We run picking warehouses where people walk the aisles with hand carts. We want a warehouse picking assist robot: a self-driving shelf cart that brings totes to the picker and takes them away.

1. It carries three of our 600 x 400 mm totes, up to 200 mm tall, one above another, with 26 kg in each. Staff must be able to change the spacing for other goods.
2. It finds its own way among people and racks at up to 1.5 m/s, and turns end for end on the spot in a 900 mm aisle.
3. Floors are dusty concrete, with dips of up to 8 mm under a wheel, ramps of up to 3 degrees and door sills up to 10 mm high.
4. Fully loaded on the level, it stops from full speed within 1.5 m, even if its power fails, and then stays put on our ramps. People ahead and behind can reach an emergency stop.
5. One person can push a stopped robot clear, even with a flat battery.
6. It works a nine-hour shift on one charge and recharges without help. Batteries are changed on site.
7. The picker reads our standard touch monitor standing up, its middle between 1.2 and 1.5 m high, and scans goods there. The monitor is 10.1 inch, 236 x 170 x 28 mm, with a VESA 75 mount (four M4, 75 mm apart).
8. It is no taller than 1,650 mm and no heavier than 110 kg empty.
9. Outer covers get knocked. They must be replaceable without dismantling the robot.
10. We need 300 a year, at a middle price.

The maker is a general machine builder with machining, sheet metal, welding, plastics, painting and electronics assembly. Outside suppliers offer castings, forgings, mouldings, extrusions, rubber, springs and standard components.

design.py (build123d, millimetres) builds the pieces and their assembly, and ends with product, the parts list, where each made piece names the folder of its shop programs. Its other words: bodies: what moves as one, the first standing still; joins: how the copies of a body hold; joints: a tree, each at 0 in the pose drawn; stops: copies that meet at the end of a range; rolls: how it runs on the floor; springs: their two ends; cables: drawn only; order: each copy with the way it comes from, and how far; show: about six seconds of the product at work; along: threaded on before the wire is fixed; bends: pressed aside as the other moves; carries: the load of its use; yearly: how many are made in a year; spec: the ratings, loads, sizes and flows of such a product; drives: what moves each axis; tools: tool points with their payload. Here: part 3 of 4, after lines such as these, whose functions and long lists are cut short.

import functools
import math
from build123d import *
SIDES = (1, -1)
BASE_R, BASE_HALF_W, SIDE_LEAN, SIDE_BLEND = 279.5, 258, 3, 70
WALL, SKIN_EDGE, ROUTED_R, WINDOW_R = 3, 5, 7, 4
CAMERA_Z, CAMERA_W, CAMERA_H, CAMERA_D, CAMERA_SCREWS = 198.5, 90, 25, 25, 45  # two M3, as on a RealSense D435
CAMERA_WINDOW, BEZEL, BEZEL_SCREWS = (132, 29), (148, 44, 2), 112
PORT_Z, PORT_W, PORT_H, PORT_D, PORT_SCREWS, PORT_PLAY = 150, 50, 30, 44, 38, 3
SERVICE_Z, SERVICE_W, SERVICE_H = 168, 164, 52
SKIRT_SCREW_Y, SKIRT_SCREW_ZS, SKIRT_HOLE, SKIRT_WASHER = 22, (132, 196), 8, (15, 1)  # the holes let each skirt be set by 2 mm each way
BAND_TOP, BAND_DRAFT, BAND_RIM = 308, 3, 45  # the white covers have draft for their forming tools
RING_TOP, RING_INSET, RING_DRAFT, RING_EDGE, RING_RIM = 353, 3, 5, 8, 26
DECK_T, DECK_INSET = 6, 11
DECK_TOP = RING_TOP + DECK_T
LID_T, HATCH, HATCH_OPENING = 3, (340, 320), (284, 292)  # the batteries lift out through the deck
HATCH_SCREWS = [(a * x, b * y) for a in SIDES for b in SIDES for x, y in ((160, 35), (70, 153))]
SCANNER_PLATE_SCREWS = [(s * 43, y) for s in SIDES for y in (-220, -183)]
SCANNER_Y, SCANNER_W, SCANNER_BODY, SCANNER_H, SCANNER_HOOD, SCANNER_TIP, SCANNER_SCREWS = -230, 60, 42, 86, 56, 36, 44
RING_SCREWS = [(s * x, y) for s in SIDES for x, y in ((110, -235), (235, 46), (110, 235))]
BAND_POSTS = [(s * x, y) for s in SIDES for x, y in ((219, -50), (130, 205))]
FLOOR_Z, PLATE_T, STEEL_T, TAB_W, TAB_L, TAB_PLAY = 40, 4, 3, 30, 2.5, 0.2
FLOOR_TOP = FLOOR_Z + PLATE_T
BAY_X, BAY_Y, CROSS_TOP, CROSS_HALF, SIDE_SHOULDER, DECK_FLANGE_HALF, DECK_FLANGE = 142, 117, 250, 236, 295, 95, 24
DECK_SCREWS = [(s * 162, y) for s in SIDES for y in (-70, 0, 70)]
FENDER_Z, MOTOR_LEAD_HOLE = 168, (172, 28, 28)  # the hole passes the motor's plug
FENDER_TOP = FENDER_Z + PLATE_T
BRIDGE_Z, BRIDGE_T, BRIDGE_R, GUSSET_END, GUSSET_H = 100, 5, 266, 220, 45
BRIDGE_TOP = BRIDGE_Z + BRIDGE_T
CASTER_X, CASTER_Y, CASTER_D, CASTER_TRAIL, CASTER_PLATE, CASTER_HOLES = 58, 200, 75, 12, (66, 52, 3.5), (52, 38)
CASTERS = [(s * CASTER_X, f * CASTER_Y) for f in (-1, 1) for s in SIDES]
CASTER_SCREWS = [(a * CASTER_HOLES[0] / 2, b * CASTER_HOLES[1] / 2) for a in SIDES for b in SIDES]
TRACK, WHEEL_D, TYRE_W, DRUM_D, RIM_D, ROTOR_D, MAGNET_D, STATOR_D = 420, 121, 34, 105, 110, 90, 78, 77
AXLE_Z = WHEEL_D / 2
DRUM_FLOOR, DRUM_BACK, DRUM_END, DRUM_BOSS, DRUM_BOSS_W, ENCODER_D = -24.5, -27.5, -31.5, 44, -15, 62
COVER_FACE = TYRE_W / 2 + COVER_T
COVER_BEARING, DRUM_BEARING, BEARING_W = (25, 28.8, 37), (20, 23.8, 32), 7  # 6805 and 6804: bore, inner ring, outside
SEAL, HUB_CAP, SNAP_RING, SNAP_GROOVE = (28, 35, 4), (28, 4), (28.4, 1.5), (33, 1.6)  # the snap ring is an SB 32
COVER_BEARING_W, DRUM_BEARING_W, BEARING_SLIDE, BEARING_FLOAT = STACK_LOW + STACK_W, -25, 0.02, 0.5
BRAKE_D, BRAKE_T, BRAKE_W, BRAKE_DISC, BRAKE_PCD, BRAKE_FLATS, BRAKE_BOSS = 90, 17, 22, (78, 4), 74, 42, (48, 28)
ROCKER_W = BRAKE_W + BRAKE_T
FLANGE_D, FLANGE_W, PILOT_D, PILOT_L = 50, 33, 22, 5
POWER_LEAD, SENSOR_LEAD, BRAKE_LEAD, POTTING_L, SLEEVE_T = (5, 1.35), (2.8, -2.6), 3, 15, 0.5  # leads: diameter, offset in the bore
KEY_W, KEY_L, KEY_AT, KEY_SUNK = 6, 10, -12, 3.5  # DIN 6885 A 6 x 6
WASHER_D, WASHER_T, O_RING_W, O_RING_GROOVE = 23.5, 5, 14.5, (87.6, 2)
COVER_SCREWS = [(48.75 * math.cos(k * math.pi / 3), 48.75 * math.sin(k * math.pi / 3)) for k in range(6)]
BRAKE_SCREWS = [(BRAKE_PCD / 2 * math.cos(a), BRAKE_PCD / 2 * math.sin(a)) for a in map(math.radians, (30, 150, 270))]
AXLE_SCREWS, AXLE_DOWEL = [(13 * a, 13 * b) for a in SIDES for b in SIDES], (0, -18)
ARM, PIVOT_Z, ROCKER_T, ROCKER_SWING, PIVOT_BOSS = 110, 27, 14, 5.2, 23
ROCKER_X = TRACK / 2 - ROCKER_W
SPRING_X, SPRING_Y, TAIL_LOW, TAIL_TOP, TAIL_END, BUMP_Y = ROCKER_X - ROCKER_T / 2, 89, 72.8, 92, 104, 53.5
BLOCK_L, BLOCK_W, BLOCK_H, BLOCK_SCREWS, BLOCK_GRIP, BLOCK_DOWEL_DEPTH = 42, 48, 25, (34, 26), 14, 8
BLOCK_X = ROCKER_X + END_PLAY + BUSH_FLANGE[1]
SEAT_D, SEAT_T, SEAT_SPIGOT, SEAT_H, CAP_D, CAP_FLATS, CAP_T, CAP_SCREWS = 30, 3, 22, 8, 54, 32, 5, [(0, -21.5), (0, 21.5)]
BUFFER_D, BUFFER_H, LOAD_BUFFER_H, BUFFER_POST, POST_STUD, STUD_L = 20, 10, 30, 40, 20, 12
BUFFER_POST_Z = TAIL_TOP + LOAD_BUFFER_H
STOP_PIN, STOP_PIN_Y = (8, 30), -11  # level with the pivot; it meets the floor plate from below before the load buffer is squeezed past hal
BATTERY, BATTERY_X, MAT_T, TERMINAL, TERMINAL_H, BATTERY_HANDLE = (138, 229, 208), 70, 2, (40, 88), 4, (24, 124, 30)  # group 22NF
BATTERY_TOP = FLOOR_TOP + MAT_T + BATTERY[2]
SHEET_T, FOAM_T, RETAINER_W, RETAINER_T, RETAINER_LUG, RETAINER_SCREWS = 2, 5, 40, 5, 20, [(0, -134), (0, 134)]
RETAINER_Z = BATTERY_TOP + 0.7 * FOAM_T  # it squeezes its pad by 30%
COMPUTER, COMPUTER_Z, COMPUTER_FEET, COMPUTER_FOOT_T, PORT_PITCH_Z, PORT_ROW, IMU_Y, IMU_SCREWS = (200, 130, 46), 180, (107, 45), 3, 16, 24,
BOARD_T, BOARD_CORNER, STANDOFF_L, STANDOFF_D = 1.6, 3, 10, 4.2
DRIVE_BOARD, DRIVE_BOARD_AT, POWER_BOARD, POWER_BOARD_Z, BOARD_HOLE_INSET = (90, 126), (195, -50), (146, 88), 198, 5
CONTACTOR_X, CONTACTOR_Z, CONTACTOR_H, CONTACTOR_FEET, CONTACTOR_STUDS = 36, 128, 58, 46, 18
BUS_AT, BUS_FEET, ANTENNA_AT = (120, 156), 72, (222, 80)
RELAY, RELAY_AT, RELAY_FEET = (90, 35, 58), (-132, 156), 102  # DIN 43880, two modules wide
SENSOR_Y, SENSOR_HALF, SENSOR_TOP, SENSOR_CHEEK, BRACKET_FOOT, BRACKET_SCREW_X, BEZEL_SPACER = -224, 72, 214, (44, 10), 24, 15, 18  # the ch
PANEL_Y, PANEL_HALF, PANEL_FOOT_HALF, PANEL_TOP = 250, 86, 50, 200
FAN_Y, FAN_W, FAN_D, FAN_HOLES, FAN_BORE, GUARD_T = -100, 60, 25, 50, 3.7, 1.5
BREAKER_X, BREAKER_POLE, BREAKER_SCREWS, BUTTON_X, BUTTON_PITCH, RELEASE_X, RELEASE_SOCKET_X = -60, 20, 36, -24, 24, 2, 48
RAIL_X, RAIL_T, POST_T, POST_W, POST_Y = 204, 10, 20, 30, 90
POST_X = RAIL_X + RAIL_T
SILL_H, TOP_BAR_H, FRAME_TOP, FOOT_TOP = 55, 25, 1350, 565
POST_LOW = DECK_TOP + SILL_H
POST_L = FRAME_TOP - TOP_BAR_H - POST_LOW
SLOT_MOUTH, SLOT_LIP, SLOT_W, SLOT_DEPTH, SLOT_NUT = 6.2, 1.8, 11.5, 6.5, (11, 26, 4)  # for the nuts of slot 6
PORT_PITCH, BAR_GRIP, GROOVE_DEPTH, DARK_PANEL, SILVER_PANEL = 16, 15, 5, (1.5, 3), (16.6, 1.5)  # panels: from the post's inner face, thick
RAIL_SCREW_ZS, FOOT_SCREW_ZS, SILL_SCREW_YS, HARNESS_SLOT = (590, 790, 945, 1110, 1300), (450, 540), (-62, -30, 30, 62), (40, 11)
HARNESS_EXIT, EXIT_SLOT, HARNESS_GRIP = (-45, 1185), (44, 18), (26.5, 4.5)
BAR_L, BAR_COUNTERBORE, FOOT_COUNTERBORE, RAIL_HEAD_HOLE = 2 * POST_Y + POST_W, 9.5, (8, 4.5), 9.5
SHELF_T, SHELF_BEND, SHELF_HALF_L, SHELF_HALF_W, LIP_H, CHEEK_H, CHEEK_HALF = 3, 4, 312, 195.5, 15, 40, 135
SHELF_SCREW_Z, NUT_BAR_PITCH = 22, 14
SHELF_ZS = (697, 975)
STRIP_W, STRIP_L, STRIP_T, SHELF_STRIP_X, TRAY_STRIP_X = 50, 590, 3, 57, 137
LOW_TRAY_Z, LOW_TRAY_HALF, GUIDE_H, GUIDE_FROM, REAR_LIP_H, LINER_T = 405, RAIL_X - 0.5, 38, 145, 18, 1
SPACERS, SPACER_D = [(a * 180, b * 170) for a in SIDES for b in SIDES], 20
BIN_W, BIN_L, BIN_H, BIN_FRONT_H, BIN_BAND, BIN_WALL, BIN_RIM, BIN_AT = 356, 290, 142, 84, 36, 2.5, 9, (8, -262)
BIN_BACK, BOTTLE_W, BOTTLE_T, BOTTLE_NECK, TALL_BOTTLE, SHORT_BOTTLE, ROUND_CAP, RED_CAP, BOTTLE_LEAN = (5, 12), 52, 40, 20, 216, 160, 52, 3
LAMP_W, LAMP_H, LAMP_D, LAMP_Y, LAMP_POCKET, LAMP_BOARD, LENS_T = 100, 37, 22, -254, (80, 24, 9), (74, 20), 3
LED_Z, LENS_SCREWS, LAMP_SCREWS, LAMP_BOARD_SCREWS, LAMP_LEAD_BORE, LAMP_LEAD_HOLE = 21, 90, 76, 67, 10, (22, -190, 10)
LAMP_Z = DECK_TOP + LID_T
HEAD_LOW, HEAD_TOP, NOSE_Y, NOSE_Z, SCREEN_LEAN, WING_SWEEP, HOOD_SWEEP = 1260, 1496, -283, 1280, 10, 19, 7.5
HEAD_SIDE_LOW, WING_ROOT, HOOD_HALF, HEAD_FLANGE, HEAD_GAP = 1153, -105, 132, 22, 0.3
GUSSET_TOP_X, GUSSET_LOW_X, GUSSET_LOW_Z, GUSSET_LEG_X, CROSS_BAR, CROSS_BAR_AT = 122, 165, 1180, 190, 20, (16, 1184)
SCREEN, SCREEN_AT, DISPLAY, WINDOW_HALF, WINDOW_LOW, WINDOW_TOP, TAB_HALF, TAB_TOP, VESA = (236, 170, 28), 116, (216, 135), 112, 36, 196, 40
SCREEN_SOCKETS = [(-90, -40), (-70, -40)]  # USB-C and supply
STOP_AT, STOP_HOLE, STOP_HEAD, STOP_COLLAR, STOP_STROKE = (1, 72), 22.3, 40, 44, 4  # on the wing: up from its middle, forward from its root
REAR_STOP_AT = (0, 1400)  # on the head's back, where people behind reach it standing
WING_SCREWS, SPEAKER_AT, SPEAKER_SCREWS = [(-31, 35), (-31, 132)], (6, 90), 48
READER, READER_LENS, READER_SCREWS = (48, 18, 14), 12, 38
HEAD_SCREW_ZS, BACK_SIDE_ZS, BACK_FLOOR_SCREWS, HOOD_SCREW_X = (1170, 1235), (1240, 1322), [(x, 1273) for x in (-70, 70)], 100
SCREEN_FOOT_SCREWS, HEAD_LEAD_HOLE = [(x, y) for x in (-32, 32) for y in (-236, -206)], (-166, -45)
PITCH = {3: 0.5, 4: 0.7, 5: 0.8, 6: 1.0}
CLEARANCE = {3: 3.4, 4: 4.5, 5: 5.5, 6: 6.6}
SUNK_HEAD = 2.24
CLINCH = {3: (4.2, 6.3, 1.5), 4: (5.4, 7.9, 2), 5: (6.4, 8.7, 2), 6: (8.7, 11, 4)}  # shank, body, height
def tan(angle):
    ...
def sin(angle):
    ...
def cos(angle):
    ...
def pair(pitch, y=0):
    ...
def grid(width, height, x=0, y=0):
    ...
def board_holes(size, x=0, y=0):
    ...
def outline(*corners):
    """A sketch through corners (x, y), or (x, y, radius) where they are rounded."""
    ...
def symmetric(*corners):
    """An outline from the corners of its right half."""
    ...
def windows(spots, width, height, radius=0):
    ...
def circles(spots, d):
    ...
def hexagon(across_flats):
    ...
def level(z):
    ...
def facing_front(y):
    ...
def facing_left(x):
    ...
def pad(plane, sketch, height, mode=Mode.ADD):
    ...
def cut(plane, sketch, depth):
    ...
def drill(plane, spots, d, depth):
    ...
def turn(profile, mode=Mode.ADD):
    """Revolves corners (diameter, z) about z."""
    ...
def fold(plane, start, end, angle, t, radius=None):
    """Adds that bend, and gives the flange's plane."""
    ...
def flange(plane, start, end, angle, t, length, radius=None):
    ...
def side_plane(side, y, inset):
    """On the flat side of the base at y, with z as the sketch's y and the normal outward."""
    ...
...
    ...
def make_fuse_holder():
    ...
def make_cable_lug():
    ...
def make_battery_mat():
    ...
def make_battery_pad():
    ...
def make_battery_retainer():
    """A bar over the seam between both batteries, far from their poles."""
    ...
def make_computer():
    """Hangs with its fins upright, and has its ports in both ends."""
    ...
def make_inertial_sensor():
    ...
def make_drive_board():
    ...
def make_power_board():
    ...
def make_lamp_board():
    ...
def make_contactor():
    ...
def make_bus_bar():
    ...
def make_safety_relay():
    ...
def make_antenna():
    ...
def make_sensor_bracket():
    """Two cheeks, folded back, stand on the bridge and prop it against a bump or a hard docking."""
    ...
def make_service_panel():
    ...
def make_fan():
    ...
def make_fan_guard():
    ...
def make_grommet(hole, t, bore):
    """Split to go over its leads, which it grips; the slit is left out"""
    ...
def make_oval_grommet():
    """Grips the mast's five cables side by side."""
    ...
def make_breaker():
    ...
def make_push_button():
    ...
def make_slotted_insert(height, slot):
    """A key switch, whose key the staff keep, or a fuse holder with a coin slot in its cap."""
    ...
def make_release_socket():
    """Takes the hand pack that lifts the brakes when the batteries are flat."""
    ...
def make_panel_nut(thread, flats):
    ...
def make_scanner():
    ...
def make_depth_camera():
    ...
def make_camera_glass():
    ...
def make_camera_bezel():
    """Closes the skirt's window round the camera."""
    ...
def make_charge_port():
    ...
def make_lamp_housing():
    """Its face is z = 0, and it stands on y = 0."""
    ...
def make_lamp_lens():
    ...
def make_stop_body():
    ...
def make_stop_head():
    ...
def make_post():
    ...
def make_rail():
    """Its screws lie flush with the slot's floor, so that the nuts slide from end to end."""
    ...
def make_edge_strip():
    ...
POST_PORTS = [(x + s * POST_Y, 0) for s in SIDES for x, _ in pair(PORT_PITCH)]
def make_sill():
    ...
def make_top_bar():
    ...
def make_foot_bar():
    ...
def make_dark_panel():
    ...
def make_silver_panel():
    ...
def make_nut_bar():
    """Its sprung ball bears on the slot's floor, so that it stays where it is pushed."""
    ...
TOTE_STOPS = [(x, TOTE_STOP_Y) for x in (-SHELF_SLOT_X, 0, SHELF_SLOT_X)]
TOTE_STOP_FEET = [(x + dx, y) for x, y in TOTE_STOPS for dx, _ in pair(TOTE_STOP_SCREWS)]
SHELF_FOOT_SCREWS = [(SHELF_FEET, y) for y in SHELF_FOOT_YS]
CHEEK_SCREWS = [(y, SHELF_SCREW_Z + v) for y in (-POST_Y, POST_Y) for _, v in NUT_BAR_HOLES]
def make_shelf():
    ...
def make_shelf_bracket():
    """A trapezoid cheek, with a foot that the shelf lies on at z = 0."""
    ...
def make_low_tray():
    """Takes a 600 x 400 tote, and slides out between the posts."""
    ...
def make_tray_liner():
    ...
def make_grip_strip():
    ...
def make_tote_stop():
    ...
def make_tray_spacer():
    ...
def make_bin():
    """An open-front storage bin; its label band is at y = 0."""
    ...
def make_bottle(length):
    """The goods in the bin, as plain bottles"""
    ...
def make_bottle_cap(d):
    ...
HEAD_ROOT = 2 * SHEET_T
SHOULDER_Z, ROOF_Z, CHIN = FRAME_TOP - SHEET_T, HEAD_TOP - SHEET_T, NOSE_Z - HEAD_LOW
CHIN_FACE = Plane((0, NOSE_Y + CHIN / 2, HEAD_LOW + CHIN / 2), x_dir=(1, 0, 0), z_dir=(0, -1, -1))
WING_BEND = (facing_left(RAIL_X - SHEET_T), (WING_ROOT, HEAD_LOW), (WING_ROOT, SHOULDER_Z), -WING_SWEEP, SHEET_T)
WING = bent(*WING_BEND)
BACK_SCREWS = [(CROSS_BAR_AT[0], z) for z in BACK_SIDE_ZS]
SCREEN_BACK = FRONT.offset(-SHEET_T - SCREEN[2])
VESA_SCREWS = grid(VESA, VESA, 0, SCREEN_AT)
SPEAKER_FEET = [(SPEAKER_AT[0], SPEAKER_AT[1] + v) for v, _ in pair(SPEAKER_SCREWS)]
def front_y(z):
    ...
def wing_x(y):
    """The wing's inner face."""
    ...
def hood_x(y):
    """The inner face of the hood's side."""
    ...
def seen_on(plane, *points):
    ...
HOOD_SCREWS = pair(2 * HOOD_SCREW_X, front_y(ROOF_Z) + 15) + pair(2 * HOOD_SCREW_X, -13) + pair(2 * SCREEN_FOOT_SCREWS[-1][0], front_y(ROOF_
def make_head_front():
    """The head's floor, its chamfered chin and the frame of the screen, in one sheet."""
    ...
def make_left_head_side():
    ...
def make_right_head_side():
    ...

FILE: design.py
def make_head_back():
    """Closes the head, and reaches down the rails as two gussets."""
    face, x = facing_front(SHEET_T), RAIL_X - SHEET_T - HEAD_ROOT
    neck, top, shoulder = hood_x(0) - HEAD_GAP, ROOF_Z - HEAD_ROOT, SHOULDER_Z - HEAD_GAP
    with BuildPart() as p:
        pad(face, outline((0, HEAD_LOW), (GUSSET_TOP_X, HEAD_LOW), (GUSSET_LOW_X, GUSSET_LOW_Z), (GUSSET_LEG_X, GUSSET_LOW_Z, 2), (GUSSET_LEG_X, HEAD_SIDE_LOW), (x, HEAD_SIDE_LOW), (x, shoulder), (neck, shoulder), (neck, top), (0, top)), SHEET_T)
        flange(face, (x, shoulder - 2), (x, HEAD_SIDE_LOW), -90, SHEET_T, HEAD_FLANGE + 2)
        drill(WING_BEND[0], BACK_SCREWS, CLINCH[4][0], -SHEET_T)
        drill(WING_BEND[0], [CROSS_BAR_AT], CLEARANCE[5], -SHEET_T)
        mirror(about=Plane.YZ)
        flange(face, (6 - neck, top), (neck - 6, top), 90, SHEET_T, HEAD_FLANGE)
        drill(face, BACK_FLOOR_SCREWS, CLEARANCE[4], SHEET_T)
        drill(face, [REAR_STOP_AT], STOP_HOLE, SHEET_T)
        drill(level(ROOF_Z), HOOD_SCREWS[2:4], CLINCH[4][0], -SHEET_T)
    return p.part


def make_hood():
    roof, root_z = level(ROOF_Z), FRAME_TOP + SHEET_T
    eave = lambda y: (hood_x(y) - SHEET_T / cos(HOOD_SWEEP), y)
    rear, front = eave(SHEET_T), eave(front_y(ROOF_Z))
    with BuildPart() as p:
        pad(roof, outline((0, front[1]), front, rear, (0, SHEET_T)), SHEET_T)
        side = fold(roof, rear, front, -90, SHEET_T)
        half, drop = math.dist(rear, front) / 2, ROOF_Z - SHEET_T - root_z
        (toe, _), = seen_on(side, (hood_x(front_y(root_z)), front_y(root_z), root_z))
        pad(side, outline((-half, 0), (half, 0), (toe, drop), (-half, drop)), SHEET_T)
        shoulder = fold(side, (-half, drop), (toe, drop), 90, SHEET_T)
        tip, root = front_y(FRAME_TOP), (toe + half) / 2
        rim = seen_on(shoulder, (wing_x(tip) + SHEET_T, tip - 1, FRAME_TOP), (RAIL_X - HEAD_GAP, WING_ROOT, FRAME_TOP), (RAIL_X - HEAD_GAP, SHEET_T, FRAME_TOP))
        pad(shoulder, outline((-root, 0), (root, 0), *rim), SHEET_T)
        mirror(about=Plane.YZ)
        drill(roof, HOOD_SCREWS, CLEARANCE[4], SHEET_T)
    return p.part


def cross_bar_section():
    with BuildSketch() as s:
        RectangleRounded(CROSS_BAR, CROSS_BAR, 1.5)
        Circle(2.1, mode=Mode.SUBTRACT)
        with GridLocations(11.2, 11.2, 2, 2):
            RectangleRounded(5.6, 5.6, 1, mode=Mode.SUBTRACT)
    return s.sketch


CROSS_BAR_L = 2 * (RAIL_X - HEAD_ROOT)


def make_cross_bar():
    with BuildPart() as p:
        pad(Plane.XY, cross_bar_section(), CROSS_BAR_L)
        drill(Plane.XY, [(0, 0)], 5, 15)
        drill(level(CROSS_BAR_L), [(0, 0)], 5, -15)
    return p.part


def make_screen_bracket():  # VESA 75
    """Spans from the head's floor to its roof."""
    base, half = level(HEAD_LOW + SHEET_T), VESA / 2 + 10
    corner = front_y(base.origin.Z) + (SHEET_T + SCREEN[2]) / cos(SCREEN_LEAN)
    heel = corner + HEAD_ROOT * tan(45 + SCREEN_LEAN / 2)
    height = (ROOF_Z - base.origin.Z) / cos(SCREEN_LEAN) - HEAD_ROOT * (tan(45 + SCREEN_LEAN / 2) + tan(45 - SCREEN_LEAN / 2))
    with BuildPart() as p:
        pad(base, symmetric((half, heel), (half, SCREEN_FOOT_SCREWS[1][1] + 10, 4)), SHEET_T)
        back = fold(base, (half, heel), (-half, heel), 90 + SCREEN_LEAN, SHEET_T)
        pad(back, symmetric((half, 0), (half, height)), SHEET_T)
        flange(back, (-half, height), (half, height), 90 - SCREEN_LEAN, SHEET_T, HEAD_FLANGE)
        drill(level(ROOF_Z), HOOD_SCREWS[4:], CLINCH[4][0], -SHEET_T)
        drill(base, SCREEN_FOOT_SCREWS, CLINCH[4][0], SHEET_T)
        drill(SCREEN_BACK, VESA_SCREWS, CLEARANCE[4], -SHEET_T)
    return p.part


def make_screen_case():
    with BuildPart() as p:
        pad(Plane.XY, windows([(0, 0)], *SCREEN[:2], 4), SCREEN[2])
        cut(level(SCREEN[2]), windows([(0, 10)], *DISPLAY), -2)
        drill(Plane.XY, grid(VESA, VESA), 4, 8)
        cut(Plane.XY, windows(SCREEN_SOCKETS, 12, 8, 2), 1)
    return p.part


def make_display():
    with BuildPart() as p:
        pad(level(SCREEN[2]), windows([(0, 10)], *DISPLAY), -2)
    return p.part


def make_barcode_reader():
    with BuildPart() as p:
        pad(Plane.XY, windows([(0, 0)], *READER[:2], 2), -READER[2])
        pad(Plane.XY, circles([(0, 0)], READER_LENS), SHEET_T + 3)
        drill(Plane.XY, pair(READER_SCREWS), 3, -6)
    return p.part


def make_speaker():
    with BuildPart() as p:
        pad(Plane.XY, windows([(0, 0)], 44, SPEAKER_SCREWS + 10, 8), 6)
        turn([(0, 6), (38, 6), (26, 14), (26, 22), (0, 22)])
        turn([(0, 0), (36, 0), (12, 5), (0, 4)], Mode.SUBTRACT)
        drill(Plane.XY, [(y, x) for x, y in pair(SPEAKER_SCREWS)], 3, 6)
    return p.part


# Standard parts


@functools.cache
def make_screw(name):
    standard, size = name.split(" M")
    d, length = map(int, size.split("x"))
    tip = [(0, -length), (0.78 * d, -length), (d, 0.11 * d - length)]
    button, cap = {3: 5.7, 4: 7.6, 5: 9.5, 6: 10.5}[d], {3: 5.5, 4: 7, 5: 8.5, 6: 10}[d]
    head, top, key = {
        "ISO7380": ([(d, 0), (button, 0), (button, 0.08 * d), (0.9 * button, 0.22 * d), (0.7 * button, 0.42 * d), (0.45 * button, 0.55 * d)], 0.55 * d, 0.62 * d),
        "ISO4762": ([(d, 0), (cap, 0), (cap, 0.9 * d), (0.9 * cap, d)], d, 0.8 * d),
        "ISO10642": ([(d, -0.62 * d), (SUNK_HEAD * d, 0)], 0, 0.62 * d),
    }[standard]
    with BuildPart() as p:
        turn([*tip, *head, (0, top)])
        cut(level(top), hexagon(key), -0.38 * d)
    return p.part


def make_cap_screw():
    """ISO 4017 M5."""
    length = int(CAP_SCREW.split("x")[1])
    with BuildPart() as p:
        turn([(0, -length), (3.8, -length), (5, 0.6 - length), (5, 0), (0, 0)])
        pad(Plane.XY, hexagon(8), 3.5)
    return p.part


def make_skirt_screw():
    """Its washer is captive."""
    d, t = SKIRT_WASHER
    with BuildPart() as p:
        add(Pos(0, 0, t) * make_screw(SKIRT_SCREW))
        pad(Plane.XY, circles([(0, 0)], d), t)
    return p.part


@functools.cache
def make_clinch_nut(d):
    shank, body, height = CLINCH[d]
    with BuildPart() as p:
        turn([(d, -0.9), (shank, -0.9), (shank, 0), (body, 0), (body, height), (d, height)])
    return p.part


def make_lock_nut():
    with BuildPart() as p:
        pad(Plane.XY, hexagon(10), 5.2)
        turn([(0, 5.2), (9.4, 5.2), (8, 7), (0, 7)])
        drill(Plane.XY, [(0, 0)], 6, 7)
    return p.part


@functools.cache
def make_standoff():
    return make_ring(3, STANDOFF_D, STANDOFF_L)


# The screws of hubs, suspension, casters, deck and side frames go in with medium threadlocker.
SCREWS = {
    "Caster screw": "ISO7380 M5x8", "Hub screw": "ISO10642 M3x10", "Axle end screw": "ISO10642 M6x16", "Axle screw": "ISO7380 M5x20", "Block screw": "ISO4762 M5x20",
    "Brake screw": "ISO7380 M4x20", "Pivot screw": "ISO10642 M6x16", "Fuse screw": "ISO7380 M4x8", "Bezel screw": "ISO7380 M4x8", "Shelf foot screw": "ISO7380 M4x8",
    "Seat screw": "ISO10642 M6x20", "Terminal screw": "ISO4762 M6x10", "Bay screw": "ISO7380 M5x12", "Computer screw": "ISO7380 M4x6",
    "Sensor screw": "ISO7380 M3x6", "Board screw": "ISO7380 M3x6", "Contactor screw": "ISO7380 M4x8", "Relay screw": "ISO7380 M3x8", "Bracket screw": "ISO7380 M5x12",
    "Camera screw": "ISO7380 M3x6", "Port screw": "ISO7380 M4x12", "Fan screw": "ISO4762 M3x35", "Breaker screw": "ISO7380 M3x8", "Deck screw": "ISO10642 M6x16",
    "Scanner screw": "ISO10642 M3x12", "Sill screw": "ISO10642 M6x20", "Foot screw": "ISO10642 M5x16", "Lamp screw": "ISO10642 M4x12", "Ring screw": "ISO7380 M4x8",
    "Band screw": "ISO7380 M4x10", "Lens screw": "ISO7380 M3x10", "Lamp board screw": "ISO7380 M3x8", "Post screw": "ISO4762 M5x30",
    "Rail screw": "ISO10642 M4x8", "Foot bar screw": "ISO4762 M4x10", "Tray screw": "ISO7380 M5x14", "Shelf screw": "ISO10642 M4x8", "Tote stop screw": "ISO7380 M4x12",
    "Head screw": "ISO7380 M4x16", "Wing screw": "ISO7380 M4x8", "Back screw": "ISO7380 M4x8", "Hood screw": "ISO7380 M4x8", "Cross bar screw": "ISO7380 M5x16",
    "Screen screw": "ISO7380 M4x8", "Screen foot screw": "ISO7380 M4x8", "Reader screw": "ISO7380 M3x6", "Speaker screw": "ISO7380 M3x8", "Lid screw": "ISO7380 M4x8",
}
CAP_SCREW, SKIRT_SCREW = "ISO4017 M5x45", "ISO7380 M4x10"


# Places


def on(plane, spots, way=1, side=1):
    """A place at each spot of plane, with z along its normal times way; side -1 mirrors them to the robot's right."""
    across = lambda v: Vector(side * v.X, v.Y, v.Z)
    return [Plane(across(plane.from_local_coords(spot)), x_dir=across(plane.x_dir), z_dir=across(plane.z_dir) * way).location for spot in spots]


def both(plane, spots, way=1):
    return [place for side in SIDES for place in on(plane, spots, way, side)]


def placed(piece, places):
    return [place * piece for place in places]


def screws(name, places):
    return placed(make_screw(SCREWS[name]), places)


def in_hubs(w, spots=((0, 0),), way=1):
    return both(facing_left(TRACK / 2 - w), [(y, AXLE_Z + z) for y, z in spots], -way)


def on_pivots(x, way=1):
    return both(facing_left(x), [(-ARM, PIVOT_Z)], way)


def turned(side):
    return Rot(0, 0, 0 if side > 0 else 180)


def flipped(side, t):
    """A flat piece of thickness t, turned over for the robot's right."""
    return Location() if side > 0 else Pos(0, 0, t) * Rot(0, 180, 0)


HUBS = [Pos(s * TRACK / 2, 0, AXLE_Z) * Rot(90, 0, 0) * Rot(0, -s * 90, 0) for s in SIDES]
POSTS = [Pos(0, y, 0) * turned(s) for s in SIDES for y in (-POST_Y, POST_Y)]
RAIL_SPOTS = lambda zs: [(y, z) for y in (-POST_Y, POST_Y) for z in zs]
CASTER_FRAMES = [Pos(x, y, 0) for x, y in CASTERS]
FRONT_CASTERS, REAR_CASTERS = CASTER_FRAMES[:2], CASTER_FRAMES[2:]
CASTER_HUBS = [Pos(0, CASTER_TRAIL, CASTER_D / 2) * Rot(0, s * 90, 0) for s in SIDES]
TERMINALS = [(s * (BATTERY_X + TERMINAL[0]), f * TERMINAL[1]) for f in (-1, 1) for s in SIDES]
LUGS = [Pos(*t, BATTERY_TOP + TERMINAL_H) * Rot(0, 0, a) for t, a in zip(TERMINALS, (180, 0, 90, 90))]
FRONT_WALL, REAR_WALL, PANEL, SENSOR_FACE = facing_front(-BAY_Y - STEEL_T), facing_front(BAY_Y + STEEL_T), facing_front(PANEL_Y), facing_front(SENSOR_Y)
SHELF_BRACKETS = [Pos(0, 0, z) * turned(s) for z in SHELF_ZS for s in SIDES]
RETAINER_TOP, PIVOT_END = RETAINER_Z + RETAINER_T, ROCKER_X - ROCKER_T + SHAFT_END
LAMP = Plane((0, LAMP_Y, LAMP_Z), x_dir=(1, 0, 0), z_dir=(0, -1, 0))
STOPS = [*on(WING.offset(SHEET_T), [STOP_AT]), *on(facing_front(SHEET_T), [REAR_STOP_AT], -1)]
BOARD_Z, BOARD_Y = FENDER_Z + STANDOFF_L, BAY_Y + STANDOFF_L
BIN_PLACE = Pos(*BIN_AT, SHELF_ZS[0] + SHELF_T + STRIP_T)


def leaning(x, lean, edge, way=1):
    """A bottle with its heel on the bin's floor and its back on an edge (y, z) of the bin, behind it or ahead of it."""
    heel = edge[0] - way * (edge[1] - BIN_WALL) / tan(lean)
    return BIN_PLACE * Pos(x, heel, BIN_WALL) * Rot(way * (lean - 90), 0, 0) * Pos(0, -way * BOTTLE_T / 2, 0)


BIN_REAR_EDGE, BIN_FRONT_EDGE = (BIN_L - BIN_BACK[0], BIN_H + BIN_BACK[1]), (6, BIN_FRONT_H + 6 * (BIN_H - BIN_FRONT_H) / 42)
TALL_BOTTLES = [leaning(-34, BOTTLE_LEAN, BIN_REAR_EDGE), leaning(20, BOTTLE_LEAN, BIN_REAR_EDGE), leaning(130, 25, BIN_FRONT_EDGE, -1), leaning(74, BOTTLE_LEAN, BIN_REAR_EDGE)]
TOP_BOTTLE = Pos(0, -BOTTLE_T / sin(BOTTLE_LEAN), 0) * TALL_BOTTLES[1]

if __name__ == "__main__":
    rail, clinch_m4, clinch_m5, push_button = make_rail(), make_clinch_nut(4), make_clinch_nut(5), make_push_button()
    caster_plate, caster_wheel = make_caster_plate(), make_caster_wheel()
    assembly = Compound(children=[
        Pos(0, 0, FLOOR_Z) * make_floor_plate(),  # Floor plate-1
        *placed(make_side_bulkhead(), [turned(s) * Pos(BAY_X, 0, 0) for s in SIDES]),  # Side bulkhead
        *placed(make_cross_bulkhead(), [turned(s) * Pos(0, BAY_Y, 0) for s in SIDES]),  # Cross bulkhead
        *placed(make_fender(), [Pos(0, 0, FENDER_Z) * flipped(s, PLATE_T) for s in SIDES]),  # Fender
        *placed(make_caster_bridge(), [turned(s) * Pos(0, 0, BRIDGE_Z) for s in SIDES]),  # Caster bridge
        *placed(make_skirt_strap(), [turned(s) * Pos(BASE_HALF_W - (WALL + STEEL_T) / cos(SIDE_LEAN), 0, 0) * Rot(90, 90 + SIDE_LEAN, 0) for s in SIDES]),  # Skirt strap
        *placed(make_bumper(), [turned(s) * Pos(0, 0, BRIDGE_Z) for s in SIDES]),  # Bumper
        *placed(make_clinch_nut(6), on(level(RING_TOP - PLATE_T), DECK_SCREWS, -1)),  # Deck nut
        *placed(clinch_m5, on(level(FLOOR_TOP), BLOCK_FEET)),  # Block nut
        *placed(clinch_m5, on(level(RETAINER_Z - STEEL_T), RETAINER_SCREWS[::-1], -1)),  # Bay nut
        *placed(make_standoff(), both(level(FENDER_Z), board_holes(DRIVE_BOARD, *DRIVE_BOARD_AT)) + on(facing_front(BAY_Y), board_holes(POWER_BOARD, 0, POWER_BOARD_Z), -1)),  # Standoff
        *placed(caster_plate, FRONT_CASTERS),  # Caster plate
        *placed(make_caster_fork(), FRONT_CASTERS),  # Caster fork
        *placed(caster_wheel, [c * hub for c in FRONT_CASTERS for hub in CASTER_HUBS]),  # Caster wheel
        *placed(caster_plate, REAR_CASTERS),  # Rear caster plate
        *placed(make_rear_caster_fork(), REAR_CASTERS),  # Rear caster fork
        *placed(make_rear_caster_arm(), REAR_CASTERS),  # Rear caster arm
        *placed(caster_wheel, [c * hub for c in REAR_CASTERS for hub in CASTER_HUBS]),  # Rear caster wheel
        *screws("Caster screw", [c * p for c in CASTER_FRAMES for p in on(level(BRIDGE_Z - CASTER_PLATE[2]), CASTER_SCREWS, -1)]),  # Caster screw
        *placed(make_axle(), HUBS),  # Axle
        *placed(make_stator_key(), [h * Pos(0, DRUM_BEARING[0] / 2 - KEY_SUNK, KEY_AT) * Rot(-90, 0, 90) for h in HUBS]),  # Stator key
        *placed(make_stator_hub(), HUBS),  # Stator hub
        *placed(make_stator(), HUBS),  # Stator
        *placed(make_rotor(), HUBS),  # Rotor
        *placed(make_encoder_ring(), HUBS),  # Encoder ring
        *placed(make_hub_drum(), HUBS),  # Hub drum
        *placed(make_hub_cover(), HUBS),  # Hub cover
        *placed(make_tyre(), HUBS),  # Tyre
        *placed(make_brake(), HUBS),  # Brake
        *placed(make_brake_disc(), HUBS),  # Brake disc
        *placed(make_ring(*COVER_BEARING[:2], BEARING_W), in_hubs(COVER_BEARING_W)),  # Cover bearing inner ring
        *placed(make_ring(COVER_BEARING[1] + 0.1, COVER_BEARING[2], BEARING_W), in_hubs(COVER_BEARING_W)),  # Cover bearing outer ring
        *placed(make_ring(*DRUM_BEARING[:2], BEARING_W), in_hubs(DRUM_BEARING_W)),  # Drum bearing inner ring
        *placed(make_ring(DRUM_BEARING[1] + 0.1, DRUM_BEARING[2], BEARING_W), in_hubs(DRUM_BEARING_W)),  # Drum bearing outer ring
        *placed(make_snap_ring(), in_hubs(SNAP_W)),  # Snap ring
        *placed(make_hub_cap(), in_hubs(DRUM_END)),  # Hub cap
        *placed(make_ring(*SEAL), in_hubs(BRAKE_BOSS[1] - SEAL[2] - 0.5)),  # Shaft seal
        *placed(make_o_ring(), in_hubs(O_RING_W)),  # Cover O-ring
        *placed(make_end_washer(), in_hubs(DRUM_BEARING_W, way=-1) + on_pivots(PIVOT_END)),  # End washer
        *screws("Axle end screw", in_hubs(DRUM_BEARING_W - WASHER_T, way=-1)),  # Axle end screw

        *screws("Hub screw", in_hubs(COVER_FACE, COVER_SCREWS)),  # Hub screw
        *placed(make_rocker(), on(facing_left(ROCKER_X - ROCKER_T), [(0, AXLE_Z)]) + on(facing_left(-ROCKER_X), [(0, AXLE_Z)])),  # Rocker
        *placed(make_spring_pin(), in_hubs(FLANGE_W + 0.5, [AXLE_DOWEL])),  # Axle dowel
        *placed(make_stop_pin(), both(facing_left(ROCKER_X), [(STOP_PIN_Y, PIVOT_Z)], -1)),  # Stop pin
        *placed(make_lead_sleeve(), HUBS),  # Lead sleeve
        *placed(make_lead_potting(), [h * Pos(0, 0, ROCKER_W + PILOT_L - POTTING_L) * turned(-s) for h, s in zip(HUBS, SIDES)]),  # Lead potting
        *screws("Axle screw", in_hubs(ROCKER_W + ROCKER_T, AXLE_SCREWS)),  # Axle screw
        *screws("Brake screw", in_hubs(ROCKER_W + ROCKER_T, BRAKE_SCREWS)),  # Brake screw
        *placed(make_pivot_shaft(), on_pivots(ROCKER_X - ROCKER_T)),  # Pivot shaft
        *screws("Pivot screw", on_pivots(PIVOT_END + WASHER_T)),  # Pivot screw
        *placed(make_pivot_bush(), on_pivots(BLOCK_X, -1) + on_pivots(BLOCK_X + BLOCK_L)),  # Pivot bush
        *placed(make_pivot_block(), [p for x in (BLOCK_X, -BLOCK_X - BLOCK_L) for p in on(facing_left(x), [(-ARM, PIVOT_Z)])]),  # Pivot block
        *placed(make_spring_pin(), on(level(FLOOR_Z - BLOCK_DOWEL_DEPTH), BLOCK_DOWELS)),  # Block dowel
        *screws("Block screw", on(level(FLOOR_Z - BLOCK_GRIP), BLOCK_FEET, -1)),  # Block screw
        *placed(make_spring_seat(), both(level(TAIL_TOP), [(SPRING_X, SPRING_Y)])),  # Spring seat
        *screws("Seat screw", both(level(TAIL_TOP + SEAT_H), [(SPRING_X, SPRING_Y)])),  # Seat screw
        *placed(make_spring(), both(level(TAIL_TOP + SEAT_T), [(SPRING_X, SPRING_Y)])),  # Spring
        *placed(make_spring_cap(), both(level(FENDER_TOP), [(SPRING_X, SPRING_Y)])),  # Spring cap
        *placed(make_cap_screw(), both(level(FENDER_TOP + CAP_T), FENDER_CAP_SCREWS)),  # Cap screw
        *placed(make_hex_spacer(13, 6, BUFFER_POST, POST_STUD, STUD_L + 2), both(level(BUFFER_POST_Z), [(SPRING_X, BUMP_Y)])),  # Buffer post
        *placed(make_buffer(BUFFER_H), both(level(FLOOR_TOP), [(SPRING_X, SPRING_Y)])),  # Buffer
        *placed(make_buffer(LOAD_BUFFER_H), both(level(BUFFER_POST_Z), [(SPRING_X, BUMP_Y)], -1)),  # Load buffer
        Pos(0, 0, FLOOR_TOP) * make_battery_mat(),  # Battery mat-1
        *placed(make_battery(), [turned(s) * Pos(BATTERY_X, 0, FLOOR_TOP + MAT_T) for s in SIDES]),  # Battery
        *placed(make_cable_lug(), LUGS),  # Cable lug
        *screws("Terminal screw", on(level(BATTERY_TOP + TERMINAL_H + 1.5), TERMINALS)),  # Terminal screw
        *placed(make_terminal_cover(), LUGS),  # Terminal cover
        Pos(0, 0, RETAINER_Z - FOAM_T) * make_battery_pad(),  # Battery pad-1
        Pos(0, 0, RETAINER_Z) * make_battery_retainer(),  # Battery retainer-1
        *screws("Bay screw", on(level(RETAINER_TOP), RETAINER_SCREWS)),  # Bay screw
        Pos(0, -TERMINAL[1], RETAINER_TOP) * make_fuse_holder(),  # Fuse holder-1
        *screws("Fuse screw", on(level(RETAINER_TOP + 3), FUSE_SCREWS)),  # Fuse screw
        FRONT_WALL.location * Pos(0, COMPUTER_Z) * make_computer(),  # Computer-1
        *screws("Computer screw", on(FRONT_WALL.offset(COMPUTER_FOOT_T), COMPUTER_SCREWS)),  # Computer screw
        Pos(0, -IMU_Y, BRIDGE_TOP) * make_inertial_sensor(),  # Inertial sensor-1
        *screws("Sensor screw", on(level(BRIDGE_TOP + 2), pair(IMU_SCREWS, -IMU_Y))),  # Sensor screw
        *placed(make_drive_board(), [Pos(s * DRIVE_BOARD_AT[0], DRIVE_BOARD_AT[1], BOARD_Z) for s in SIDES]),  # Drive board
        Pos(0, BOARD_Y, POWER_BOARD_Z) * Rot(90, 180, 0) * make_power_board(),  # Power board-1
        *screws("Board screw", both(level(BOARD_Z + BOARD_T), board_holes(DRIVE_BOARD, *DRIVE_BOARD_AT)) + on(facing_front(BOARD_Y + BOARD_T), board_holes(POWER_BOARD, 0, POWER_BOARD_Z), -1)),  # Board screw
        *placed(make_contactor(), [p * Rot(0, 0, 90) for p in on(REAR_WALL, pair(2 * CONTACTOR_X, CONTACTOR_Z), -1)]),  # Contactor
        *screws("Contactor screw", on(REAR_WALL.offset(-4), CONTACTOR_SCREWS, -1)),  # Contactor screw
        *placed(make_bus_bar(), on(REAR_WALL, [BUS_AT], -1)),  # Bus bar
        *placed(make_safety_relay(), on(REAR_WALL, [RELAY_AT], -1)),  # Safety relay
        *screws("Relay screw", on(REAR_WALL.offset(-5), BUS_SCREWS + RELAY_SCREWS, -1)),  # Relay screw
        *placed(make_grommet(MOTOR_LEAD_HOLE[2], PLATE_T, POWER_LEAD[0] + BRAKE_LEAD + 0.4), both(level(FENDER_Z), [MOTOR_LEAD_HOLE[:2]])),  # Fender grommet
        Pos(*LAMP_LEAD_HOLE[:2], DECK_TOP) * make_grommet(LAMP_LEAD_HOLE[2], LID_T, 3),  # Lamp grommet-1
        *placed(make_oval_grommet(), [facing_left(-RAIL_X).location * Pos(*HARNESS_EXIT), Pos(*HEAD_LEAD_HOLE, HEAD_LOW) * Rot(0, 0, 90)]),  # Head grommet
        *placed(make_antenna(), both(level(FENDER_TOP), [ANTENNA_AT])),  # Antenna
        *placed(make_lock_nut(), both(level(FLOOR_Z), [(SPRING_X, SPRING_Y)], -1) + both(level(FENDER_Z), [ANTENNA_AT], -1) + both(level(FENDER_TOP), [(SPRING_X, BUMP_Y)])),  # Lock nut
        Pos(0, SENSOR_Y, 0) * make_sensor_bracket(),  # Sensor bracket-1
        Pos(0, PANEL_Y, 0) * turned(-1) * make_service_panel(),  # Service panel-1
        *placed(clinch_m5, on(level(BRIDGE_TOP + STEEL_T), SENSOR_FEET + PANEL_FEET)),  # Bracket nut
        *screws("Bracket screw", on(level(BRIDGE_Z), SENSOR_FEET + PANEL_FEET, -1)),  # Bracket screw
        *placed(make_depth_camera(), on(SENSOR_FACE, [(0, CAMERA_Z)])),  # Depth camera
        *placed(make_camera_glass(), on(SENSOR_FACE, [(0, CAMERA_Z)])),  # Camera glass
        *screws("Camera screw", on(SENSOR_FACE.offset(-STEEL_T), pair(CAMERA_SCREWS, CAMERA_Z), -1)),  # Camera screw
        *placed(clinch_m4, on(SENSOR_FACE.offset(-STEEL_T), BEZEL_SPOTS, -1)),  # Bezel nut
        *placed(make_hex_spacer(7, 4, BEZEL_SPACER, 6, 9), on(SENSOR_FACE.offset(BEZEL_SPACER), BEZEL_SPOTS, -1)),  # Bezel spacer
        *placed(make_camera_bezel(), on(SENSOR_FACE.offset(BEZEL_SPACER), [(0, CAMERA_Z)])),  # Camera bezel
        *screws("Bezel screw", on(SENSOR_FACE.offset(BEZEL_SPACER + BEZEL[2]), BEZEL_SPOTS)),  # Bezel screw
        *placed(make_charge_port(), on(SENSOR_FACE, [(0, PORT_Z)])),  # Charge port
        *screws("Port screw", on(SENSOR_FACE.offset(-STEEL_T), pair(PORT_SCREWS, PORT_Z), -1)),  # Port screw
        *placed(make_fan(), on(level(DECK_TOP), [(0, FAN_Y)], -1)),  # Fan
        *placed(make_fan_guard(), on(level(DECK_TOP - FAN_D), [(0, FAN_Y)], -1)),  # Fan guard
        *placed(make_clinch_nut(3), on(level(DECK_TOP + LID_T), FAN_SCREWS)),  # Fan nut
        *screws("Fan screw", on(level(DECK_TOP - FAN_D - GUARD_T), FAN_SCREWS, -1)),  # Fan screw
        *placed(make_breaker(), on(PANEL.offset(STEEL_T), [(BREAKER_X, SERVICE_Z)], -1)),  # Breaker
        *screws("Breaker screw", on(PANEL, BREAKER_FEET, -1)),  # Breaker screw
        *placed(push_button, on(PANEL, BUTTONS[:1], -1)),  # Power button
        *placed(push_button, on(PANEL, BUTTONS[1:], -1)),  # Reset button
        *placed(make_slotted_insert(3, (2, 7, 12)), on(PANEL, RELEASE_SPOTS[:1], -1)),  # Release switch
        *placed(make_slotted_insert(5, (10, 1.5, 1.5)), on(PANEL, RELEASE_SPOTS[1:2], -1)),  # Release fuse
        *placed(make_release_socket(), on(PANEL, RELEASE_SPOTS[2:], -1)),  # Release socket
        *placed(make_panel_nut(16, 19), on(PANEL.offset(STEEL_T), BUTTONS + RELEASE_SPOTS)),  # Power button nut
        *placed(make_stop_body(), STOPS),  # Stop body
        *placed(make_stop_head(), STOPS),  # Stop head
        *placed(make_panel_nut(22, 26), [p * Pos(0, 0, -SHEET_T - 4) for p in STOPS]),  # Stop nut
        Location() * make_front_skirt(),  # Front skirt-1
        turned(-1) * make_rear_skirt(),  # Rear skirt-1
        *placed(make_skirt_screw(), [p for y in (-SKIRT_SCREW_Y, SKIRT_SCREW_Y) for s in SIDES for p in on(side_plane(s, y, 0), [(0, z) for z in SKIRT_SCREW_ZS])]),  # Skirt screw
        Location() * make_white_band(),  # White band-1
        Location() * make_lap_ring(),  # Lap ring-1
        Pos(0, 0, BAND_TOP) * make_slot_ceiling(),  # Slot ceiling-1
        *placed(make_hex_spacer(7, 4, RING_TOP - BAND_TOP, DECK_T - 0.5, 9), on(level(BAND_TOP), BAND_POSTS)),  # Band post
        *screws("Band screw", on(level(BAND_TOP - WALL), BAND_POSTS, -1)),  # Band screw
        Location() * make_top_ring(),  # Top ring-1
        *screws("Ring screw", on(level(RING_TOP - WALL), RING_SCREWS, -1)),  # Ring screw
        Pos(0, 0, RING_TOP) * make_deck(),  # Deck-1
        *screws("Deck screw", on(level(DECK_TOP), DECK_SCREWS)),  # Deck screw
        Pos(0, SCANNER_Y, RING_TOP) * make_scanner(),  # Laser scanner-1
        *placed(make_ring(3.2, 6, DECK_T), on(level(RING_TOP), SCANNER_FEET)),  # Scanner spacer
        *screws("Scanner screw", on(level(LAMP_Z), SCANNER_FEET)),  # Scanner screw
        Pos(0, 0, DECK_TOP) * make_scanner_plate(),  # Scanner plate-1
        Pos(0, 0, DECK_TOP) * make_hatch(),  # Hatch-1
        *screws("Lid screw", on(level(DECK_TOP + LID_T), SCANNER_PLATE_SCREWS + HATCH_SCREWS)),  # Lid screw
        LAMP.location * make_lamp_housing(),  # Lamp housing-1
        LAMP.location * Pos(0, LED_Z, -LAMP_POCKET[2]) * make_lamp_board(),  # Lamp board-1
        *screws("Lamp board screw", on(LAMP.offset(BOARD_T - LAMP_POCKET[2]), pair(LAMP_BOARD_SCREWS, LED_Z))),  # Lamp board screw
        LAMP.location * make_lamp_lens(),  # Lamp lens-1
        *screws("Lens screw", on(LAMP.offset(LENS_T), pair(LENS_SCREWS, LED_Z))),  # Lens screw
        *screws("Lamp screw", on(level(DECK_TOP), LAMP_FEET, -1)),  # Lamp screw
        *placed(make_post(), [p * Pos(POST_X, 0, POST_LOW) for p in POSTS]),  # Post
        *placed(make_sill(), [Pos(s * (POST_X + POST_T / 2), 0, POST_LOW) * Rot(180, 0, 90) for s in SIDES]),  # Sill
        *placed(make_top_bar(), [Pos(s * (POST_X + POST_T / 2), 0, POST_LOW + POST_L) * Rot(0, 0, 90) for s in SIDES]),  # Top bar
        *screws("Post screw", [p for z, way in ((POST_LOW - BAR_GRIP, -1), (POST_LOW + POST_L + BAR_GRIP, 1)) for p in both(level(z), [(POST_X + POST_T / 2, y) for y, _ in POST_PORTS], way)]),  # Post screw
        *placed(make_dark_panel(), [facing_left(x).location * Pos(0, POST_LOW) for x in (POST_X + DARK_PANEL[0], -POST_X - sum(DARK_PANEL))]),  # Dark panel
        *placed(make_silver_panel(), [facing_left(x).location * Pos(0, POST_LOW) for x in (POST_X + SILVER_PANEL[0], -POST_X - sum(SILVER_PANEL))]),  # Silver panel
        *placed(make_edge_strip(), [p * Pos(POST_X + POST_T, 0, POST_LOW) for p in POSTS[1::2]]),  # Edge strip
        *placed(rail, [p * Pos(RAIL_X, 0, FOOT_TOP) for p in POSTS[::2]]),  # Front rail
        *placed(rail, [p * Pos(RAIL_X, 0, FOOT_TOP) for p in POSTS[1::2]]),  # Rear rail
        *screws("Rail screw", both(facing_left(RAIL_X + SLOT_DEPTH), RAIL_SPOTS(RAIL_SCREW_ZS), -1)),  # Rail screw
        *placed(make_foot_bar(), [p * Pos(RAIL_X, 0, DECK_TOP) for p in POSTS]),  # Foot bar
        *screws("Foot bar screw", both(facing_left(RAIL_X + FOOT_COUNTERBORE[1]), RAIL_SPOTS(FOOT_SCREW_ZS), -1)),  # Foot bar screw
        *screws("Sill screw", on(level(RING_TOP), SILL_SCREWS, -1)),  # Sill screw
        *screws("Foot screw", on(level(RING_TOP), FOOT_SCREWS + SPACERS, -1)),  # Foot screw
        *placed(make_nut_bar(), [b * p for b in SHELF_BRACKETS for p in on(facing_left(RAIL_X + SLOT_LIP), RAIL_SPOTS([SHELF_SCREW_Z]), -1)]),  # Nut bar
        *placed(make_tray_spacer(), on(level(DECK_TOP), SPACERS)),  # Tray spacer
        Pos(0, 0, LOW_TRAY_Z) * make_low_tray(),  # Low tray-1
        Pos(0, 0, LOW_TRAY_Z + SHELF_T) * make_tray_liner(),  # Tray liner-1
        *screws("Tray screw", on(level(LOW_TRAY_Z + SHELF_T + LINER_T), SPACERS)),  # Tray screw
        *placed(make_shelf(), [Pos(0, 0, z) for z in SHELF_ZS]),  # Shelf
        *placed(make_shelf_bracket(), SHELF_BRACKETS),  # Shelf bracket
        *screws("Shelf screw", [b * p for b in SHELF_BRACKETS for p in on(facing_left(RAIL_X - SHELF_T), CHEEK_SCREWS, -1)]),  # Shelf screw
        *placed(clinch_m4, [b * p for b in SHELF_BRACKETS for p in on(level(SHELF_T), SHELF_FOOT_SCREWS)]),  # Shelf nut
        *screws("Shelf foot screw", [b * p for b in SHELF_BRACKETS for p in on(level(-SHELF_T), SHELF_FOOT_SCREWS, -1)]),  # Shelf foot screw
        *placed(make_grip_strip(), [p for z in SHELF_ZS for p in on(level(z + SHELF_T), pair(2 * SHELF_STRIP_X))] + on(level(LOW_TRAY_Z + SHELF_T + LINER_T), pair(2 * TRAY_STRIP_X))),  # Grip strip
        *placed(make_tote_stop(), [p for z in SHELF_ZS for p in on(level(z + SHELF_T), TOTE_STOPS)]),  # Tote stop
        *screws("Tote stop screw", [p for z in SHELF_ZS for p in on(level(z), TOTE_STOP_FEET, -1)]),  # Tote stop screw
        BIN_PLACE * make_bin(),  # Bin-1
        *placed(make_bottle(TALL_BOTTLE), TALL_BOTTLES),  # Tall bottle
        TOP_BOTTLE * make_bottle(SHORT_BOTTLE),  # Short bottle-1
        *placed(make_bottle_cap(ROUND_CAP), [b * Pos(0, 0, TALL_BOTTLE) for b in TALL_BOTTLES[:3]]),  # Round cap
        *placed(make_bottle_cap(RED_CAP), [TALL_BOTTLES[3] * Pos(0, 0, TALL_BOTTLE), TOP_BOTTLE * Pos(0, 0, SHORT_BOTTLE)]),  # Red cap
        Location() * make_head_front(),  # Head front-1
        Location() * make_left_head_side(),  # Left head side-1
        Location() * make_right_head_side(),  # Right head side-1
        Location() * make_head_back(),  # Head back-1
        Location() * make_hood(),  # Hood-1
        facing_left(-CROSS_BAR_L / 2).location * Pos(*CROSS_BAR_AT) * make_cross_bar(),  # Cross bar-1
        *screws("Cross bar screw", both(facing_left(RAIL_X), [CROSS_BAR_AT])),  # Cross bar screw
        *screws("Head screw", [p for z in HEAD_SCREW_ZS for p in both(facing_left(RAIL_X - SHEET_T), RAIL_SPOTS([z]), -1)]),  # Head screw
        *placed(clinch_m4, both(WING.offset(-SHEET_T), WING_SCREWS, -1)),  # Wing clinch nut
        *screws("Wing screw", both(WING.offset(SHEET_T), WING_SCREWS)),  # Wing screw
        *placed(clinch_m4, both(facing_left(RAIL_X - HEAD_ROOT), BACK_SCREWS, -1) + on(facing_front(-SHEET_T), BACK_FLOOR_SCREWS)),  # Back nut
        *screws("Back screw", both(facing_left(RAIL_X), BACK_SCREWS) + on(facing_front(SHEET_T), BACK_FLOOR_SCREWS, -1)),  # Back screw
        *placed(clinch_m4, on(level(ROOF_Z - SHEET_T), HOOD_SCREWS, -1)),  # Hood nut
        *screws("Hood screw", on(level(HEAD_TOP), HOOD_SCREWS)),  # Hood screw
        Location() * make_screen_bracket(),  # Screen bracket-1
        *placed(clinch_m4, on(level(HEAD_LOW + HEAD_ROOT), SCREEN_FOOT_SCREWS)),  # Screen foot nut
        *screws("Screen foot screw", on(level(HEAD_LOW), SCREEN_FOOT_SCREWS, -1)),  # Screen foot screw
        *placed(make_screen_case(), on(SCREEN_BACK, [(0, SCREEN_AT)])),  # Screen case
        *placed(make_display(), on(SCREEN_BACK, [(0, SCREEN_AT)])),  # Display
        *screws("Screen screw", on(SCREEN_BACK.offset(-SHEET_T), VESA_SCREWS, -1)),  # Screen screw
        CHIN_FACE.offset(-SHEET_T).location * make_barcode_reader(),  # Barcode reader-1
        *screws("Reader screw", on(CHIN_FACE, pair(READER_SCREWS))),  # Reader screw
        *placed(make_speaker(), on(WING, [SPEAKER_AT], -1, -1)),  # Speaker
        *screws("Speaker screw", on(WING.offset(SHEET_T), SPEAKER_FEET, 1, -1)),  # Speaker screw
    ])


ABOVE, BELOW, AHEAD, BEHIND = [0, 0, 1], [0, 0, -1], [0, -1, 0], [0, 1, 0]
HANDS = (("left", 1, 1), ("right", 2, -1))  # name, number of its copies, side


def copies(name, first, last=None):
    return [f"{name}-{k}" for k in range(first, (last or first) + 1)]


def share(name, n, count):
    """The n-th set of count copies."""
    return copies(name, count * (n - 1) + 1, count * n)


def put(names, way=None, travel=30):
    return {"put": names.split("|") if isinstance(names, str) else names, **({"from": list(way), "travel": travel} if way else {})}


def bring(names, *moves):
    """Parts that come in round a corner; the moves lead from their place outward."""
    return {"put": names, "path": [list(move) for move in moves]}


def group(name, way, travel, *steps):
    return [{"group": name, "steps": [s for step in steps for s in (step if isinstance(step, list) else [step])]}, put(["@" + name], way, travel)]


def lowered(names, lift, *last):
    """Parts that come in from ahead, between the side frames, and are let down by lift."""
    return bring(names, *last, (0, 0, lift), (0, -2 * SHELF_HALF_L, 0))


def unit(name, lift, *steps):
    return [group(name, None, 0, *steps)[0], lowered(["@" + name], lift)]


def made(name, material, finish, folder=None):
    return {name: {"folder": folder or name.lower().replace(" ", "_"), "material": material, "finish": finish}}


def bought(name, sold_as, finish, grams, material="ABS", threads=(), **more):
    return {name: {"bought": sold_as, "finish": finish, "material": material, "grams": grams, **({"threads": list(threads)} if threads else {}), **more}}


def threaded(d, spots, start, end, male=False, pitch=None):
    return [{"male": male, "d": d, "pitch": pitch or PITCH[d], "from": [x, y, start], "to": [x, y, end]} for x, y in spots]


def spacer_threads(d, length, stud, depth):
    return threaded(d, [(0, 0)], 0, depth) + threaded(d, [(0, 0)], length, length + stud, True)


STEEL, SHEET_ALUMINIUM, BAR_ALUMINIUM, PROFILE_ALUMINIUM = "mild steel S235", "aluminium 5052-H32", "aluminium 6061-T6", "aluminium 6063-T6"
SKIRT_COLOUR, WHITE, WHITE_PAINT, DARK_PAINT, CHASSIS_PAINT = "#47446e plastic", "#f4f3f2 plastic", "#f4f3f2 paint", "#35334a paint", "dark grey paint"
MOTOR_KIT, SCREEN_UNIT = "frameless outer-rotor brushless motor kit 90 x 25, 48 bore, 24 V 150 W, with Hall sensors and encoder head", "10.1 inch touch monitor 12 V 8 W, VESA 75"
CASTER = "twin-wheel swivel caster 75 mm, soft polyurethane treads on ball bearings, 100 kg at 6 km/h"
REAR_CASTER = "spring-loaded twin-wheel swivel caster 75 mm, 25 N/mm over 6 mm, preload set to 145 N, soft polyurethane treads on ball bearings, 100 kg at 6 km/h"
BRAKE, PUSH_BUTTON, SPRING_PIN = "spring-applied hollow-shaft brake 90 x 17, 6 N m, coil 24 V 12 W", "momentary push button 16 mm, 24 V 2 A", "slotted spring pin ISO 8752 4x12"
STOP_BUTTON, DEPTH_CAMERA = "latching emergency stop button 22 mm, two closed contacts, 24 V 3 A", "stereo depth camera, USB 3, 5 V 2 W"

PIECES = {
    **made("Floor plate", STEEL, CHASSIS_PAINT), **made("Side bulkhead", STEEL, CHASSIS_PAINT), **made("Cross bulkhead", STEEL, CHASSIS_PAINT), **made("Fender", STEEL, CHASSIS_PAINT),
    **made("Caster bridge", STEEL, CHASSIS_PAINT), **made("Skirt strap", STEEL, CHASSIS_PAINT), **made("Sensor bracket", STEEL, CHASSIS_PAINT), **made("Service panel", STEEL, CHASSIS_PAINT),
    **made("Axle", "steel C45", "zinc steel"), **made("Pivot shaft", "stainless steel 420", "stainless steel"), **made("End washer", "free-cutting steel 11SMnPb30", "zinc steel"),
    **made("Stator hub", BAR_ALUMINIUM, "aluminium"), **made("Hub drum", BAR_ALUMINIUM, "aluminium"), **made("Hub cover", BAR_ALUMINIUM, "aluminium"), **made("Tyre", "rubber NR", "dark grey rubber"),
    **made("Rocker", BAR_ALUMINIUM, "aluminium"), **made("Pivot block", BAR_ALUMINIUM, "aluminium"), **made("Spring seat", BAR_ALUMINIUM, "aluminium"), **made("Spring cap", BAR_ALUMINIUM, "aluminium"),
    **made("Spring", "spring steel", "blackened steel"), **made("Battery mat", "rubber EPDM", "black rubber"), **made("Battery pad", "foam", "black foam"),
    **made("Battery retainer", STEEL, CHASSIS_PAINT), **made("Camera bezel", "ABS", SKIRT_COLOUR),
    **made("Drive board", "FR4", "green"), **made("Power board", "FR4", "green"), **made("Lamp board", "FR4", "white"),
    **made("Front skirt", "ABS", SKIRT_COLOUR), **made("Rear skirt", "ABS", SKIRT_COLOUR), **made("White band", "ABS", WHITE), **made("Lap ring", "ABS", WHITE), **made("Slot ceiling", "ABS", WHITE), **made("Top ring", "ABS", WHITE),
    **made("Deck", BAR_ALUMINIUM, DARK_PAINT), **made("Hatch", SHEET_ALUMINIUM, DARK_PAINT), **made("Scanner plate", SHEET_ALUMINIUM, DARK_PAINT),
    **made("Lamp housing", "acetal (POM)", "black plastic"), **made("Lamp lens", "acrylic", "#7d7dff plastic"),
    **made("Post", PROFILE_ALUMINIUM, "aluminium"), **made("Front rail", PROFILE_ALUMINIUM, "black anodised aluminium", "rail"), **made("Rear rail", PROFILE_ALUMINIUM, "aluminium", "rail"),
    **made("Sill", BAR_ALUMINIUM, WHITE_PAINT), **made("Top bar", BAR_ALUMINIUM, WHITE_PAINT), **made("Foot bar", BAR_ALUMINIUM, WHITE_PAINT),
    **made("Dark panel", "ABS", "#23213a plastic"), **made("Silver panel", SHEET_ALUMINIUM, "aluminium"), **made("Edge strip", "PVC", "black plastic"),
    **made("Tray spacer", BAR_ALUMINIUM, "black anodised aluminium"), **made("Low tray", SHEET_ALUMINIUM, DARK_PAINT), **made("Tray liner", SHEET_ALUMINIUM, "#dcdae0 paint"), **made("Shelf", SHEET_ALUMINIUM, DARK_PAINT),
    **made("Shelf bracket", SHEET_ALUMINIUM, DARK_PAINT), **made("Grip strip", "rubber NBR", "#403c5c rubber"), **made("Tote stop", BAR_ALUMINIUM, "aluminium"),
    **made("Head front", SHEET_ALUMINIUM, WHITE_PAINT), **made("Left head side", SHEET_ALUMINIUM, WHITE_PAINT), **made("Right head side", SHEET_ALUMINIUM, WHITE_PAINT),
    **made("Head back", SHEET_ALUMINIUM, WHITE_PAINT), **made("Hood", SHEET_ALUMINIUM, WHITE_PAINT), **made("Cross bar", PROFILE_ALUMINIUM, "aluminium"), **made("Screen bracket", SHEET_ALUMINIUM, "aluminium"),
    **{name: {"bought": size} for name, size in SCREWS.items()},
    **{name: {"bought": "CLINCH M4"} for name in ("Bezel nut", "Shelf nut", "Wing clinch nut", "Back nut", "Hood nut", "Screen foot nut")},
    **{name: {"bought": "CLINCH M5"} for name in ("Bracket nut", "Block nut", "Bay nut")},
    "Deck nut": {"bought": "CLINCH M6"}, "Fan nut": {"bought": "CLINCH M3"}, "Standoff": {"bought": f"STANDOFF M3x{STANDOFF_L}"},

    "Cap screw": {"bought": CAP_SCREW}, "Stop pin": {"bought": "ISO2338 {}x{}".format(*STOP_PIN)}, "Lock nut": {"bought": "ISO7040 M6"}, "Cover O-ring": {"bought": "ORING 87x1.5"},
    "Cover bearing inner ring": {"bought": "BEARING 6805"}, "Cover bearing outer ring": {"bought": "BEARING 6805"},
    "Drum bearing inner ring": {"bought": "BEARING 6804"}, "Drum bearing outer ring": {"bought": "BEARING 6804"},
    **bought("Caster plate", CASTER, "zinc steel", 130, STEEL), **bought("Caster fork", CASTER, "zinc steel", 220, STEEL), **bought("Caster wheel", CASTER, "grey rubber", 75, "TPU"),
    **bought("Rear caster plate", REAR_CASTER, "zinc steel", 130, STEEL), **bought("Rear caster fork", REAR_CASTER, "zinc steel", 300, STEEL),
    **bought("Rear caster arm", REAR_CASTER, "zinc steel", 110, STEEL), **bought("Rear caster wheel", REAR_CASTER, "grey rubber", 75, "TPU"),
    **bought("Bumper", "push-on sponge rubber bumper strip 18 x 16 for a 5 mm edge, 260 long", "black rubber", 40, "rubber EPDM"),
    **bought("Skirt screw", "button head screw M4x10 with a captive washer 15 x 1", "zinc steel", 3, STEEL, threaded(4, [(0, 0)], 0, SKIRT_WASHER[1] - 10, True)),
